**Modular plasma cutting table**

**Who and why**
- Small fabrication shops own a modular inch-grid welding table and cut sheet and plate with a hand-held plasma torch of up to 65 A.
- They need a cutting table that joins onto the welding table. Leg frames with castors and slag beds are sold separately.

**Volume and maker**
- 300 tables a year.
- We are a sheet-metal and fabrication firm with cutting, punching, bending, machining, tube work, welding and coating. Suppliers cover castings, forgings, plastics, plating and fasteners.

**Fits with**
- Module size: 914.4 x 609.6 x 152.4 mm, within 1 mm.
- The welding table's sides are 152.4 mm deep, with 16 mm (+0.2) through holes on a 50.8 mm grid. Rows lie 25.4, 76.2 and 127 mm below the top, and the first column 25.4 mm from the end.
- All four sides take the same fixtures near the corners. Legs bolt under the corners on the same grid.

**Work and loads**
- 1,000 N of plate, spread, at 1.5 against yield, with the table held by one long side only.
- 500 N on a 100 mm square patch in the middle 450 mm of the length, without lasting bend.
- Pieces of 120 x 120 mm lie steady anywhere. In the middle 500 mm, so do pieces 60 mm along the table and 120 mm across.

**Use**
- Slag drops clear through the table.
- Whatever the jet eats away is replaced without tools, at under 10 N a piece when clean.
- The work clamp may go on the work or the table.
- Indoor use, with sparks and hot slag.

**Setting up**
- Sold as a kit. The customer finishes it with a hand welder, a grinder, clamps and a flat surface, and no jig. Diagonals agree within 3 mm.
- Two people mount it, lifting no more than 30 kg, and needn't hold it up while fitting fasteners.
- Tops agree within 1 mm along the joint.

## Design

**What hanging by one side demands**

I rate the table at 1,100 N, a tenth over the brief. With its own 31.5 kg, the hanging weight is 1,100 + 309 = 1,409 N. It acts 305 mm from the mounted side, so the moment is about 430 N m. With four screws 127 mm above the bottom edge, each is pulled by 430 / 0.127 / 4 = 846 N. This case sizes the frame.

**Decisions**

1. **Loose toothed slats carry the work.** A welded grating would also hold the plate, but worn bars would have to be cut out. Plain bars would touch the work along their whole length, in the path of the jet. Slats with 1 mm wide tips touch at points and lift out singly.

2. **Tip spacing follows the smallest pieces.** A 120 mm piece needs support within 60 mm on each side of its centre, and a 60 mm piece within 30 mm.
   - Teeth stand at 50.8 mm.
   - Slats stand at 25.4 mm over the middle 508 mm and at 50.8 mm beyond. That makes 27.

3. **Slats hang by their ends.** If they rested on two inner ribs, 103.6 mm each side of the middle, a load near a slat's end would see-saw it. Ears in the side rails put the seats outside all the teeth.
   - Each slat is 2 mm thick, with 20.4 mm of height left under the gullets.
   - The local load covers at least three slats, so one takes 167 N. Over 518 mm between seats, 167 x 518 / 4 / 139 mm³ = 156 MPa, without help from the ribs. A 1.5 mm slat would reach about 207 MPa, close to the 235 MPa yield.

4. **The frame is folded and flat sheet.** A box of 150 x 50 x 4 mm tube weighs about 12 kg/m. The perimeter alone, 2.85 m along the tube's middle, comes to 34 kg, over the lifting limit, and it hides the nuts of through bolts. Open sheet walls give the full 152.4 mm depth for three rows of holes and leave the nuts within reach.

5. **The side rail is also the slat rack.** Its top folds into a 47.6 mm ledge and a 38.1 mm lip. Slots of 2.5 mm run across the inner bend and end in round holes, where the ears seat with the tips level with the ledge. Separate comb bars would add pieces and another height to set. A 38.1 mm ledge would put the lip 8.7 mm from the centres of the end plates' top outer holes, where an M16 nut needs 13.9 mm. At 47.6 mm the lip stands 47.6 - 4 - 25.4 = 18.2 mm off, which also lets in a 24 mm socket, about 33 mm across.

6. **Sheet is 4 mm S235.** I estimate 140 to 150 MPa in the mounted wall at the outer cross ribs' upper tabs, against about 220 MPa in 3 mm. In 5 mm, the 24.7 kg frame would weigh 30.9 kg. Windows matter too: without them the 4 mm frame would be about 9 kg heavier and also over 30 kg.

7. **Ribs form square corner bays.** Three cross ribs stand at the middle and 256 mm to each side. Two long ribs lie 103.6 mm from the middle. Each corner bay is then 203.2 mm square over its walls and ribs, which puts the corner plates' leg holes on the walls' grid.
   - The long ribs' notches keep the slats upright. Their floors lie 0.5 mm under the slats. The spread load puts about 65 N on each of the wider-spaced end slats and sags them under 0.45 mm, taking the gullet section throughout, so only heavier local loads reach the ribs.
   - Cross ribs stop 2.3 mm below slats and lips, so the rails can slide on over them.
   - Corner plates have nine 38.1 mm openings between their bolt holes, as closed plates would catch nearly all the slag over their bays. The openings clear the bolts' 30 mm washers by 1.9 mm. A table rocking on two legs puts 1,409 / 2 = 705 N on a plate. In its middle, with only two edges holding, that gives 705 x 195 / 4 / 215 mm³ = 160 MPa. A shove on the castors adds to this and is to be tested with the leg frame.

8. **Keyholes let the table hang before it is tightened.** Plain holes would mean holding 25 kg while fitting bolts. The rail that meets the welding table has four keyholes for M16 socket screws. The other has plain holes, since a fixture's bolt in a keyhole clamps but can't bear a downward load.
   - The 25.4 mm eye passes the 24 mm head. The table then drops 20 mm onto a 16.1 mm neck, which the head laps by 3.95 mm a side.
   - No washers go under the heads, since they wouldn't pass the eye. An M12 screw would let the table hang about 4 mm low.
   - Notches 20 mm wide in the lip pass the 14 mm key. The plain rail has them too, for a fixture's socket screws.

9. **Tabs replace the jig.** Shoulders set length and width, tabs set heights, and the corner plates set squareness. Slots have 0.4 mm play for oversize sheet and cutting error. Round reliefs let square tabs seat.

10. **Steel stays bare and oiled.** Paint would break the current's path through work, tips, seats and frame.

**Making 300 frames and 8,100 slats a year**

- *Side rails (600):* laser cut as two blanks, 300 with keyholes and 300 with plain holes, then two press-brake bends with a 4 mm inner radius. The lip is bent first, and a gooseneck punch clears it for the second bend.
- *End plates, long ribs and cross ribs:* laser cut and deburred. Windows have round corners; tab slots have reliefs.
- *Corner plates (1,200):* laser cut. One symmetrical shape fits every corner.
- *Slats:* laser cut from 2 mm sheet as one flat outline. A blanking die hasn't been costed.
- *Bought for mounting:* four ISO 4762 M16 screws and nuts, which stay with the welding table.

**Putting the kit together**

1. Lay out the four corner plates and stand the cross ribs up, the outer two over the plates' tabs.
2. Drop the long ribs into the halving slots.
3. Push the rails on sideways, then the end plates lengthwise.
4. Clamp, compare diagonals, tack, and try slats at both ends and in the middle.
5. Weld each tab from outside and grind it flush. Through the open top, put 3 mm fillets from the lips to the end plates and in the ribs' crossings, ending 12 mm below the slat notches. Work from side to side to spread the heat.
6. Oil the frame, hang it on screws already set loosely in the welding table, tighten them, then drop in the slats.

**Check against the brief**

| Target | Verdict |
|---|---|
| Module size | Met nominally: drawn at 914.4 x 609.6 x 152.4 mm, though sheet 0.3 mm over size takes 0.6 of the 1 mm in length and width; weld distortion to be tested |
| Hole grid, legs | Met for the legs and all wall holes but four: 16.1 mm at 50.8 mm. At the end plates' top outer holes the lip leaves 18.2 mm from the centre, against 13.9 mm for an M16 nut and about 16.5 mm for its socket, which goes in with the end slats out. Missed at the mounted rail's four keyholes, which can't bear a fixture's downward load; they face the welding table and hold its screws. The buyer must agree to that, or the rail needs plain holes and another way to hang |
| 1,000 N hung, factor 1.5 | To be tested; estimate 140 to 150 MPa at 1,100 N, a factor of about 1.6 |
| 500 N local | Met: 156 MPa in a slat; 127 MPa in a long rib if one rib took it all; 500 x 43.6 / 267 mm³ = 82 MPa where a ledge meets its wall, over the patch's 100 mm |
| Small pieces | Met: supports within 25.4 and 50.8 mm |
| Slag drops clear | Met between the corner bays; missed over the corner plates, where about 64% of each plate is left between the openings, and a leg's own top may cover some of them. The metal left catches slag and needs brushing; the buyer must say whether that will do |
| Slat removal | Met for the slats: 0.25 kg, about 2.5 N clean; missed for the ledges, each 47.6 mm wide, and the end plates, which lie level with the tips but are welded in, so cuts must keep off them. The buyer must be asked whether that will do, as loose covers would need lower rails and end plates. The long ribs are welded in too, with their tops 25.4 mm below the tips; how far the jet eats into them is to be tested |
| Work clamp on table | Not shown: tips, seats and frame are bare steel, but they touch loosely, and scale, oil and slag resist the current. The voltage lost at 65 A under a small piece must be measured before release; if it upsets the arc, tips and seats must be ground bright |
| Indoor use, sparks and hot slag | Open: every piece is steel, but the oil may smoke or catch fire, and rust can start where it burns off. An oil must be chosen and tried under the torch |
| Diagonals within 3 mm | To be tested |
| Lift under 30 kg, no holding | Met: 24.7 kg without slats, hung on keyholes |
| Tops within 1 mm | Met nominally: about 0.15 mm low on full-size shanks, 0.5 mm on the smallest threads; bending error to be tested |

**Weak spots and limits**

- The long ribs keep only 12.2 mm of metal under their notches. If 1,000 N on one slat went wholly into one rib, 1,000 x 201 / 8 / 99 mm³ = 254 MPa, past yield. Heavy points must be spread.
- A sideways shove of about 140 N on one tooth may bend a slat. This is an estimate to be tested; slats are wear parts.
- The free edge may droop about 0.7 mm under full load, also to be tested.
- The 2.5 mm slots are narrower than the 4 mm sheet, so the laser's cut quality must be proved on the first sheet.
- Welding tables on a metric 50 mm grid don't fit.

The model that follows has no loose covers for the ledges and end plates, and no corner bays wholly free of metal. The buyer's three answers, on keeping cuts off the first, on brushing the second and on the keyholes, hold up its release.

design.py (build123d, millimetres) builds the pieces and their assembly, and ends with product, the parts list, where each made piece names the folder of its shop programs. Its other words: bodies: what moves as one, the first standing still; joins: how the copies of a body hold; joints: a tree, each at 0 in the pose drawn; loose: taken away before the rest moves; stops: copies that meet at the end of a range; order: each copy with the way it comes from, and how far; show: about six seconds of the product at work; stands: false if it is held, hung or bolted down; mounted: what a wall, door or bench holds; carries: the load of its use; yearly: how many are made in a year; spec: the ratings, loads, sizes and flows of such a product.

FILE: design.py
"""Plasma cutting table: a welded tab-and-slot frame with loose sawtooth slats."""
from math import sqrt

from build123d import *

# The leg frame with its castors and the slag bed are sold apart from the table, and are left out

# Frame
LENGTH, WIDTH, HEIGHT = 36 * IN, 24 * IN, 6 * IN
T = 4
MATERIAL = "mild steel S235"
BAY = 8 * IN                        # a corner bay, over its walls and ribs
CROSS_RIB_X, LONG_RIB_Y = (LENGTH + T) / 2 - BAY, (WIDTH + T) / 2 - BAY
LONG_RIB_H = 5 * IN
CROSS_RIB_H = 112                   # clear of the slats and lips
CROSS_RIB_XS = (-CROSS_RIB_X, 0, CROSS_RIB_X)
LONG_RIB_YS = (-LONG_RIB_Y, LONG_RIB_Y)
END_X, WALL_Y = (LENGTH - T) / 2, (WIDTH - T) / 2       # middle planes of the walls
BORDER, WINDOW_R = 1 * IN, 0.5 * IN                     # metal left round a window; its corners

# Fixture holes and mounting keyholes, for through bolts: welding tables with 16 holes on the inch grid (50.8, not 50)
HOLE_D, GRID = 16.1, 2 * IN         # the middle of 16 +0.2
COLUMNS, ROWS = 4, 3
TOP_ROW = HEIGHT - GRID / 2
# For ISO 4762 M16 with no washer under the head: the 24 head passes the eye, and the shank fills the neck
# and the welding table's hole, so that both tops lie level
KEYHOLE_D, KEYHOLE_DROP = 1 * IN, 20
KEYHOLE_XS = [side * (LENGTH / 2 - n * GRID) for side in (-1, 1) for n in (1.5, 3.5)]

# Slats: close together between the outer cross ribs, at twice the pitch beyond them
SLAT_L, SLAT_H, SLAT_T = 22.125 * IN, 1.5 * IN, 2       # ends in the middle of the ledges
SLAT_CORNER_R = 1.5                 # at the ends and in the gullets
GULLETS, TOOTH_PITCH, TOOTH_H, TIP_W = 10, 2 * IN, 18, 1
SLAT_PITCH = 1 * IN
SLAT_XS = [n * SLAT_PITCH for n in (-16, -14, -12, *range(-10, 11), 12, 14, 16)]
SLAT_SLOT = SLAT_T + 0.5            # a slat lifts out by hand
SLAT_END_GAP = 2                    # to each lip
SLAT_Z = HEIGHT - SLAT_H            # underside of a slat that hangs by its ears in the rails
SLAT_SAG = 0.5                      # a heavily loaded slat bends so far, then the long ribs prop it
NOTCH_Z = SLAT_Z - SLAT_SAG         # notch floors of the long ribs
SEAT_RELIEF_D = 3

# Side rail
BEND_R = T
LEDGE, LIP = 1.875 * IN, 1.5 * IN   # room for a nut and its socket at the end plates' top outer holes
SLOT_END_D, SLOT_DROP = 0.25 * IN, 15.5     # round ends of a slat slot; the lower one, under the top
KEY_NOTCH_W, KEY_NOTCH_R = 20, 5    # way through the lip for the 14 key of a mounting screw; its corners

# Tabs and slots
TAB, RELIEF_D = 1.25 * IN, 4
PLAY = 0.4                          # in a slot: for sheet 0.3 over size and 0.1 of the cut
LEAD_IN = 1                         # chamfer on the tabs and at the mouths of the ribs' slots
MOUTH_R = 2                         # corners of the end plates' notches for the rails
RAIL_TAB_ZS = (1.25 * IN, 4.75 * IN)
CROSS_TAB_ZS = (1 * IN, 3.5 * IN)
LONG_TAB_ZS = (1.5 * IN, 3.5 * IN)
HALVING_Z = CROSS_RIB_H / 2         # where the long ribs sit on the cross ribs

# Corner plates, each in the middle of its bay, which puts their holes on the walls' grid
BAY_X, BAY_Y = (LENGTH - BAY) / 2, (WIDTH - BAY) / 2
PLATE_TABS = (-GRID, GRID)
PLATE_OPENING_D = 1.5 * IN          # for slag, between the holes and clear of their bolts' 30 washers

STANDING, HANGING = (Align.CENTER, Align.MIN), (Align.CENTER, Align.MAX)


def cut_slots(places, rotation=90):
    """Slots for tabs, relieved across both ends so that a square tab seats."""
    with Locations([Location(place, rotation) for place in places]):
        Rectangle(TAB + PLAY, T + PLAY, mode=Mode.SUBTRACT)
        with GridLocations(TAB + PLAY - RELIEF_D, 0, 2, 1):
            SlotCenterToCenter(T + PLAY, RELIEF_D, rotation=90, mode=Mode.SUBTRACT)


def cut_plate_notches(bay):
    """Notches in a bottom edge, one sheet deep, for the tabs of two corner plates."""
    cut_slots([(side * bay + tab, (T - PLAY) / 2) for side in (-1, 1) for tab in PLATE_TABS], rotation=0)


def add_tabs(span, places, rotation=0):
    """Chamfered tabs on two opposite edges, a span apart, with a relief beside each root."""
    with BuildSketch(mode=Mode.PRIVATE) as tab:
        Rectangle(2 * T, TAB)
        chamfer(tab.vertices(), LEAD_IN)
    with Locations([Rot(Z=rotation) * Pos(side * span / 2, place) for side in (-1, 1) for place in places]):
        add(tab.sketch)
        with GridLocations(0, TAB + RELIEF_D, 1, 2):
            Circle(RELIEF_D / 2, mode=Mode.SUBTRACT)


def cut_edge_slots(mouths, width, depth, rotation=0):
    """Slots with a flared mouth that run up from a bottom edge; turned by 180, down from a top edge."""
    with Locations([Location(mouth, rotation) for mouth in mouths]):
        Rectangle(width, depth, align=STANDING, mode=Mode.SUBTRACT)
        Trapezoid(width + 2 * LEAD_IN, LEAD_IN, 45, align=STANDING, mode=Mode.SUBTRACT)


def cut_windows(plates, height):
    """A window between each two neighbouring plates."""
    for left, right in zip(plates, plates[1:]):
        with Locations(((left + right) / 2, height / 2)):
            RectangleRounded(right - left - T - 2 * BORDER, height - 2 * BORDER, WINDOW_R, mode=Mode.SUBTRACT)


def cut_hole_grids(length):
    """The fixture holes at both ends of a wall."""
    with Locations([(side * (length - COLUMNS * GRID) / 2, HEIGHT / 2) for side in (-1, 1)]):
        with GridLocations(GRID, GRID, COLUMNS, ROWS):
            Circle(HOLE_D / 2, mode=Mode.SUBTRACT)


def make_side_rail(keyholes=True):
    """Wall with its outer face on y = 0; ledge and lip are bent toward +y."""
    outer_r = BEND_R + T
    span = LENGTH - 2 * T
    with BuildPart() as rail:
        # wall, up to where the bend begins
        with BuildSketch(Plane.XZ):
            Rectangle(span, HEIGHT - outer_r, align=STANDING)
            add_tabs(span, RAIL_TAB_ZS)
            cut_windows(CROSS_RIB_XS, HEIGHT)
            cut_hole_grids(LENGTH)
            if keyholes:            # four holes of the top row open downward
                with Locations([(x, TOP_ROW - KEYHOLE_DROP) for x in KEYHOLE_XS]):
                    Circle(KEYHOLE_D / 2, mode=Mode.SUBTRACT)
                    Rectangle(HOLE_D, KEYHOLE_DROP, align=STANDING, mode=Mode.SUBTRACT)
            cut_slots([(x, z) for x in CROSS_RIB_XS for z in CROSS_TAB_ZS])
            cut_plate_notches(BAY_X)
        extrude(amount=-T)

        # ledge and lip
        with BuildSketch(Plane.YZ):
            with BuildLine():
                FilletPolyline((0, HEIGHT - outer_r - T), (0, HEIGHT), (LEDGE, HEIGHT), (LEDGE, HEIGHT - LIP),
                               radius=outer_r)
                offset(amount=T, side=Side.RIGHT)
            make_face()
        extrude(amount=span / 2, both=True)

        # slat slots across the inner bend, with a round end in the ledge and one in the lip
        with BuildSketch(Plane.XY.offset(HEIGHT)):
            with Locations([(x, LEDGE / 2) for x in SLAT_XS]):
                Rectangle(SLAT_SLOT, LEDGE, align=STANDING)
                Circle(SLOT_END_D / 2)
        extrude(amount=-SLOT_DROP, mode=Mode.SUBTRACT)
        with BuildSketch(Plane.XZ.offset(-LEDGE)):
            with Locations([(x, HEIGHT - SLOT_DROP) for x in SLAT_XS]):
                Circle(SLOT_END_D / 2)
            # notches behind the keyholes; in the plain rail, for a fixture's socket screws
            with Locations([(x, TOP_ROW) for x in KEYHOLE_XS]):
                Circle(KEY_NOTCH_W / 2)
                Rectangle(KEY_NOTCH_W, LIP, align=HANGING)
        extrude(amount=T, mode=Mode.SUBTRACT)
        lip_corners = rail.edges().filter_by(Axis.Y).filter_by_position(Axis.Y, LEDGE - T, LEDGE).group_by(Axis.Z)[0]
        fillet(lip_corners.sort_by(Axis.X)[1:-1], KEY_NOTCH_R)
    return rail.part


def make_end_plate():
    """Closes an end of the frame over the tabs of rails, long ribs and corner plates."""
    with BuildPart() as plate:
        with BuildSketch(Plane.YZ) as outline:
            Rectangle(WIDTH, HEIGHT, align=STANDING)
            cut_slots([(y, z) for y in (-WALL_Y, WALL_Y) for z in RAIL_TAB_ZS])
            for side in (0, -1):
                fillet(outline.vertices().group_by(Axis.X)[side].sort_by(Axis.Y)[1:-1], MOUTH_R)
            fillet(outline.vertices().group_by(Axis.Y)[-1], BEND_R + T)     # follows the rails' bends
            cut_windows(LONG_RIB_YS, HEIGHT)
            cut_hole_grids(WIDTH)
            cut_slots([(y, z) for y in LONG_RIB_YS for z in LONG_TAB_ZS])
            cut_plate_notches(BAY_Y)
        extrude(amount=T / 2, both=True)
    return plate.part


def make_long_rib():
    """Keeps the slats upright, and props those that a heavy load bends."""
    span = LENGTH - 2 * T
    with BuildPart() as rib:
        with BuildSketch(Plane.XZ):
            Rectangle(span, LONG_RIB_H, align=STANDING)
            add_tabs(span, LONG_TAB_ZS)
            cut_windows((-END_X, *CROSS_RIB_XS, END_X), LONG_RIB_H)
            cut_plate_notches(BAY_X)
            # halving slots
            cut_edge_slots([(x, 0) for x in CROSS_RIB_XS], T + PLAY, HALVING_Z)
            # slat notches with relieved floors
            cut_edge_slots([(x, LONG_RIB_H) for x in SLAT_XS], SLAT_SLOT, LONG_RIB_H - NOTCH_Z, rotation=180)
            with Locations([(x, NOTCH_Z) for x in SLAT_XS]):
                SlotOverall(SLAT_SLOT + SEAT_RELIEF_D, SEAT_RELIEF_D, align=STANDING, mode=Mode.SUBTRACT)
        extrude(amount=T / 2, both=True)
    return rib.part


def make_cross_rib():
    """Ties the rails together and carries the long ribs."""
    span = WIDTH - 2 * T
    with BuildPart() as rib:
        with BuildSketch(Plane.YZ):
            Rectangle(span, CROSS_RIB_H, align=STANDING)
            add_tabs(span, CROSS_TAB_ZS)
            cut_windows((-WALL_Y, *LONG_RIB_YS, WALL_Y), CROSS_RIB_H)
            cut_plate_notches(BAY_Y)
            # halving slots
            cut_edge_slots([(y, CROSS_RIB_H) for y in LONG_RIB_YS], T + PLAY, CROSS_RIB_H - HALVING_Z, rotation=180)
        extrude(amount=T / 2, both=True)
    return rib.part


def make_corner_plate():
    """Squares the frame and takes a leg; it fits any way round."""
    side = BAY - 2 * T - PLAY
    with BuildPart() as plate:
        with BuildSketch():
            Rectangle(side, side)
            add_tabs(side, PLATE_TABS)
            add_tabs(side, PLATE_TABS, rotation=90)
            with GridLocations(GRID, GRID, COLUMNS, COLUMNS):
                Circle(HOLE_D / 2, mode=Mode.SUBTRACT)
            with GridLocations(GRID, GRID, COLUMNS - 1, COLUMNS - 1):
                Circle(PLATE_OPENING_D / 2, mode=Mode.SUBTRACT)
        extrude(amount=T)
    return plate.part


def make_slat():
    """Sawtooth strip that stands on z = 0, with an ear at each end for the rails' slots."""
    body = WIDTH - 2 * (LEDGE + SLAT_END_GAP)
    ear_h = SLOT_DROP + sqrt(SLOT_END_D**2 - SLAT_T**2) / 2     # seats in the slot's round end
    half_gullet = (TOOTH_PITCH - TIP_W) / 2
    with BuildPart() as slat:
        with BuildSketch(Plane.YZ) as outline:
            Rectangle(body, SLAT_H, align=STANDING)
            with Locations((0, SLAT_H)):
                Rectangle(SLAT_L, ear_h, align=HANGING)
            corners = outline.vertices()
            roots = corners.group_by(Axis.Y)[1].sort_by(Axis.X)[1:-1]
            fillet(corners - roots, SLAT_CORNER_R)
            with Locations(roots):      # reliefs: an ear lies flat right up to the lip
                Circle(SEAT_RELIEF_D / 2, mode=Mode.SUBTRACT)
            with Locations((0, SLAT_H)):
                with GridLocations(TOOTH_PITCH, 0, GULLETS, 1):
                    Polygon((-half_gullet, 0), (0, -TOOTH_H), (half_gullet, 0), align=None, mode=Mode.SUBTRACT)
            fillet(outline.vertices(Select.LAST).group_by(Axis.Y)[0], SLAT_CORNER_R)
        extrude(amount=SLAT_T / 2, both=True)
    return slat.part


if __name__ == "__main__":
    side_rail, plain_rail = make_side_rail(), make_side_rail(keyholes=False)
    end_plate = make_end_plate()
    long_rib, cross_rib = make_long_rib(), make_cross_rib()
    corner_plate, slat = make_corner_plate(), make_slat()
    assembly = Compound(children=[
        Location((0, -WIDTH / 2, 0)) * plain_rail,  # Plain rail-1
        Location((0, WIDTH / 2, 0), (0, 0, 180)) * side_rail,  # Side rail-1
        *[Location((x, 0, 0)) * end_plate for x in (-END_X, END_X)],  # End plate
        *[Location((0, y, 0)) * long_rib for y in LONG_RIB_YS],  # Long rib
        *[Location((x, 0, 0)) * cross_rib for x in CROSS_RIB_XS],  # Cross rib
        *[Location((x, y, 0)) * corner_plate for x in (-BAY_X, BAY_X) for y in (-BAY_Y, BAY_Y)],  # Corner plate
        *[Location((x, 0, SLAT_Z)) * slat for x in SLAT_XS],  # Slat
    ])


def copies(piece, count):
    return [f"{piece}-{n + 1}" for n in range(count)]


RAILS, ENDS, PLATES = ["Plain rail-1", "Side rail-1"], copies("End plate", 2), copies("Corner plate", 4)
LONG_RIBS, CROSS_RIBS = copies("Long rib", 2), copies("Cross rib", 3)
SLATS = copies("Slat", len(SLAT_XS))
LIFT = 4 * IN                       # of a slat that is taken out; it is free once it has risen its own height
CLEARED = SLATS[12:15]

# MIG: each tab is welded over its whole length from outside and ground flush. Fillets of 3 mm are laid through
# the open top: from each lip's open face to the end plates, which so take up the pull of the keyholes,
# and in the ribs' crossings, where they end 12 below the slat notches
SEAMS = [(a, b) for these, those in ((LONG_RIBS, CROSS_RIBS), (RAILS, CROSS_RIBS), (ENDS, LONG_RIBS), (ENDS, RAILS))
         for a in these for b in those]
BAYS = [(*across, *along) for across in zip(ENDS, CROSS_RIBS[::2]) for along in zip(RAILS, LONG_RIBS)]
SEAMS += [(plate, wall) for plate, walls in zip(PLATES, BAYS) for wall in walls]

product = {
    "name": "Modular plasma cutting table, 24 x 36 in",
    "yearly": 300,
    "pieces": {
        "Side rail": {"folder": "side_rail", "material": MATERIAL, "finish": "steel"},
        "Plain rail": {"folder": "plain_rail", "material": MATERIAL, "finish": "steel"},
        "End plate": {"folder": "end_plate", "material": MATERIAL, "finish": "steel"},
        "Long rib": {"folder": "long_rib", "material": MATERIAL, "finish": "steel"},
        "Cross rib": {"folder": "cross_rib", "material": MATERIAL, "finish": "steel"},
        "Corner plate": {"folder": "corner_plate", "material": MATERIAL, "finish": "steel"},
        "Slat": {"folder": "slat", "material": MATERIAL, "finish": "dark grey steel"},
    },
    "bodies": {"frame": RAILS + ENDS + LONG_RIBS + CROSS_RIBS + PLATES, **{s.lower(): [s] for s in SLATS}},
    "joins": [[a, b, "weld"] for a, b in SEAMS],
    "joints": [{"name": f"lift {s.lower()}", "type": "slide", "on": "frame", "moves": s.lower(),
                "at": [x, 0, SLAT_Z], "axis": [0, 0, 1], "range": [0, LIFT], "loose": True}
               for s, x in zip(SLATS, SLAT_XS)],
    "stops": [{"joint": f"lift {s.lower()}", "at": 0, "between": [s, rail]} for s in SLATS for rail in RAILS],
    # The frame is clamped dry and welded only once both end plates are on, before the slats go in
    "order": [
        {"put": PLATES},
        {"put": CROSS_RIBS, "from": [0, 0, 1], "travel": 20},
        {"put": LONG_RIBS, "from": [0, 0, 1], "travel": HEIGHT},
        {"put": [RAILS[0]], "from": [0, -1, 0], "travel": 2 * LEDGE},
        {"put": [RAILS[1]], "from": [0, 1, 0], "travel": 2 * LEDGE},
        {"put": [ENDS[0]], "from": [-1, 0, 0], "travel": 20},
        {"put": [ENDS[1]], "from": [1, 0, 0], "travel": 20},
        {"put": SLATS, "from": [0, 0, 1], "travel": LIFT},
    ],
    "show": [{"move": {f"lift {s.lower()}": height}, "seconds": 1} for height in (LIFT, 0) for s in CLEARED],
    "carries": [{"on": SLATS, "newtons": 1100}],
    "stands": False,
    "mounted": [RAILS[1]],                              # hung on a welding table by its four keyholes
    "spec": {
        "size": [LENGTH, WIDTH, HEIGHT],
        "grams": 31500,
        # Inch-grid tables and stands only: neither the metric 50 grid nor its locking bolts for 12 plate fit
        "mates": [[face, f"inch-grid weld table 16, holes {GRID}"] for face in RAILS + ENDS + PLATES],
    },
}
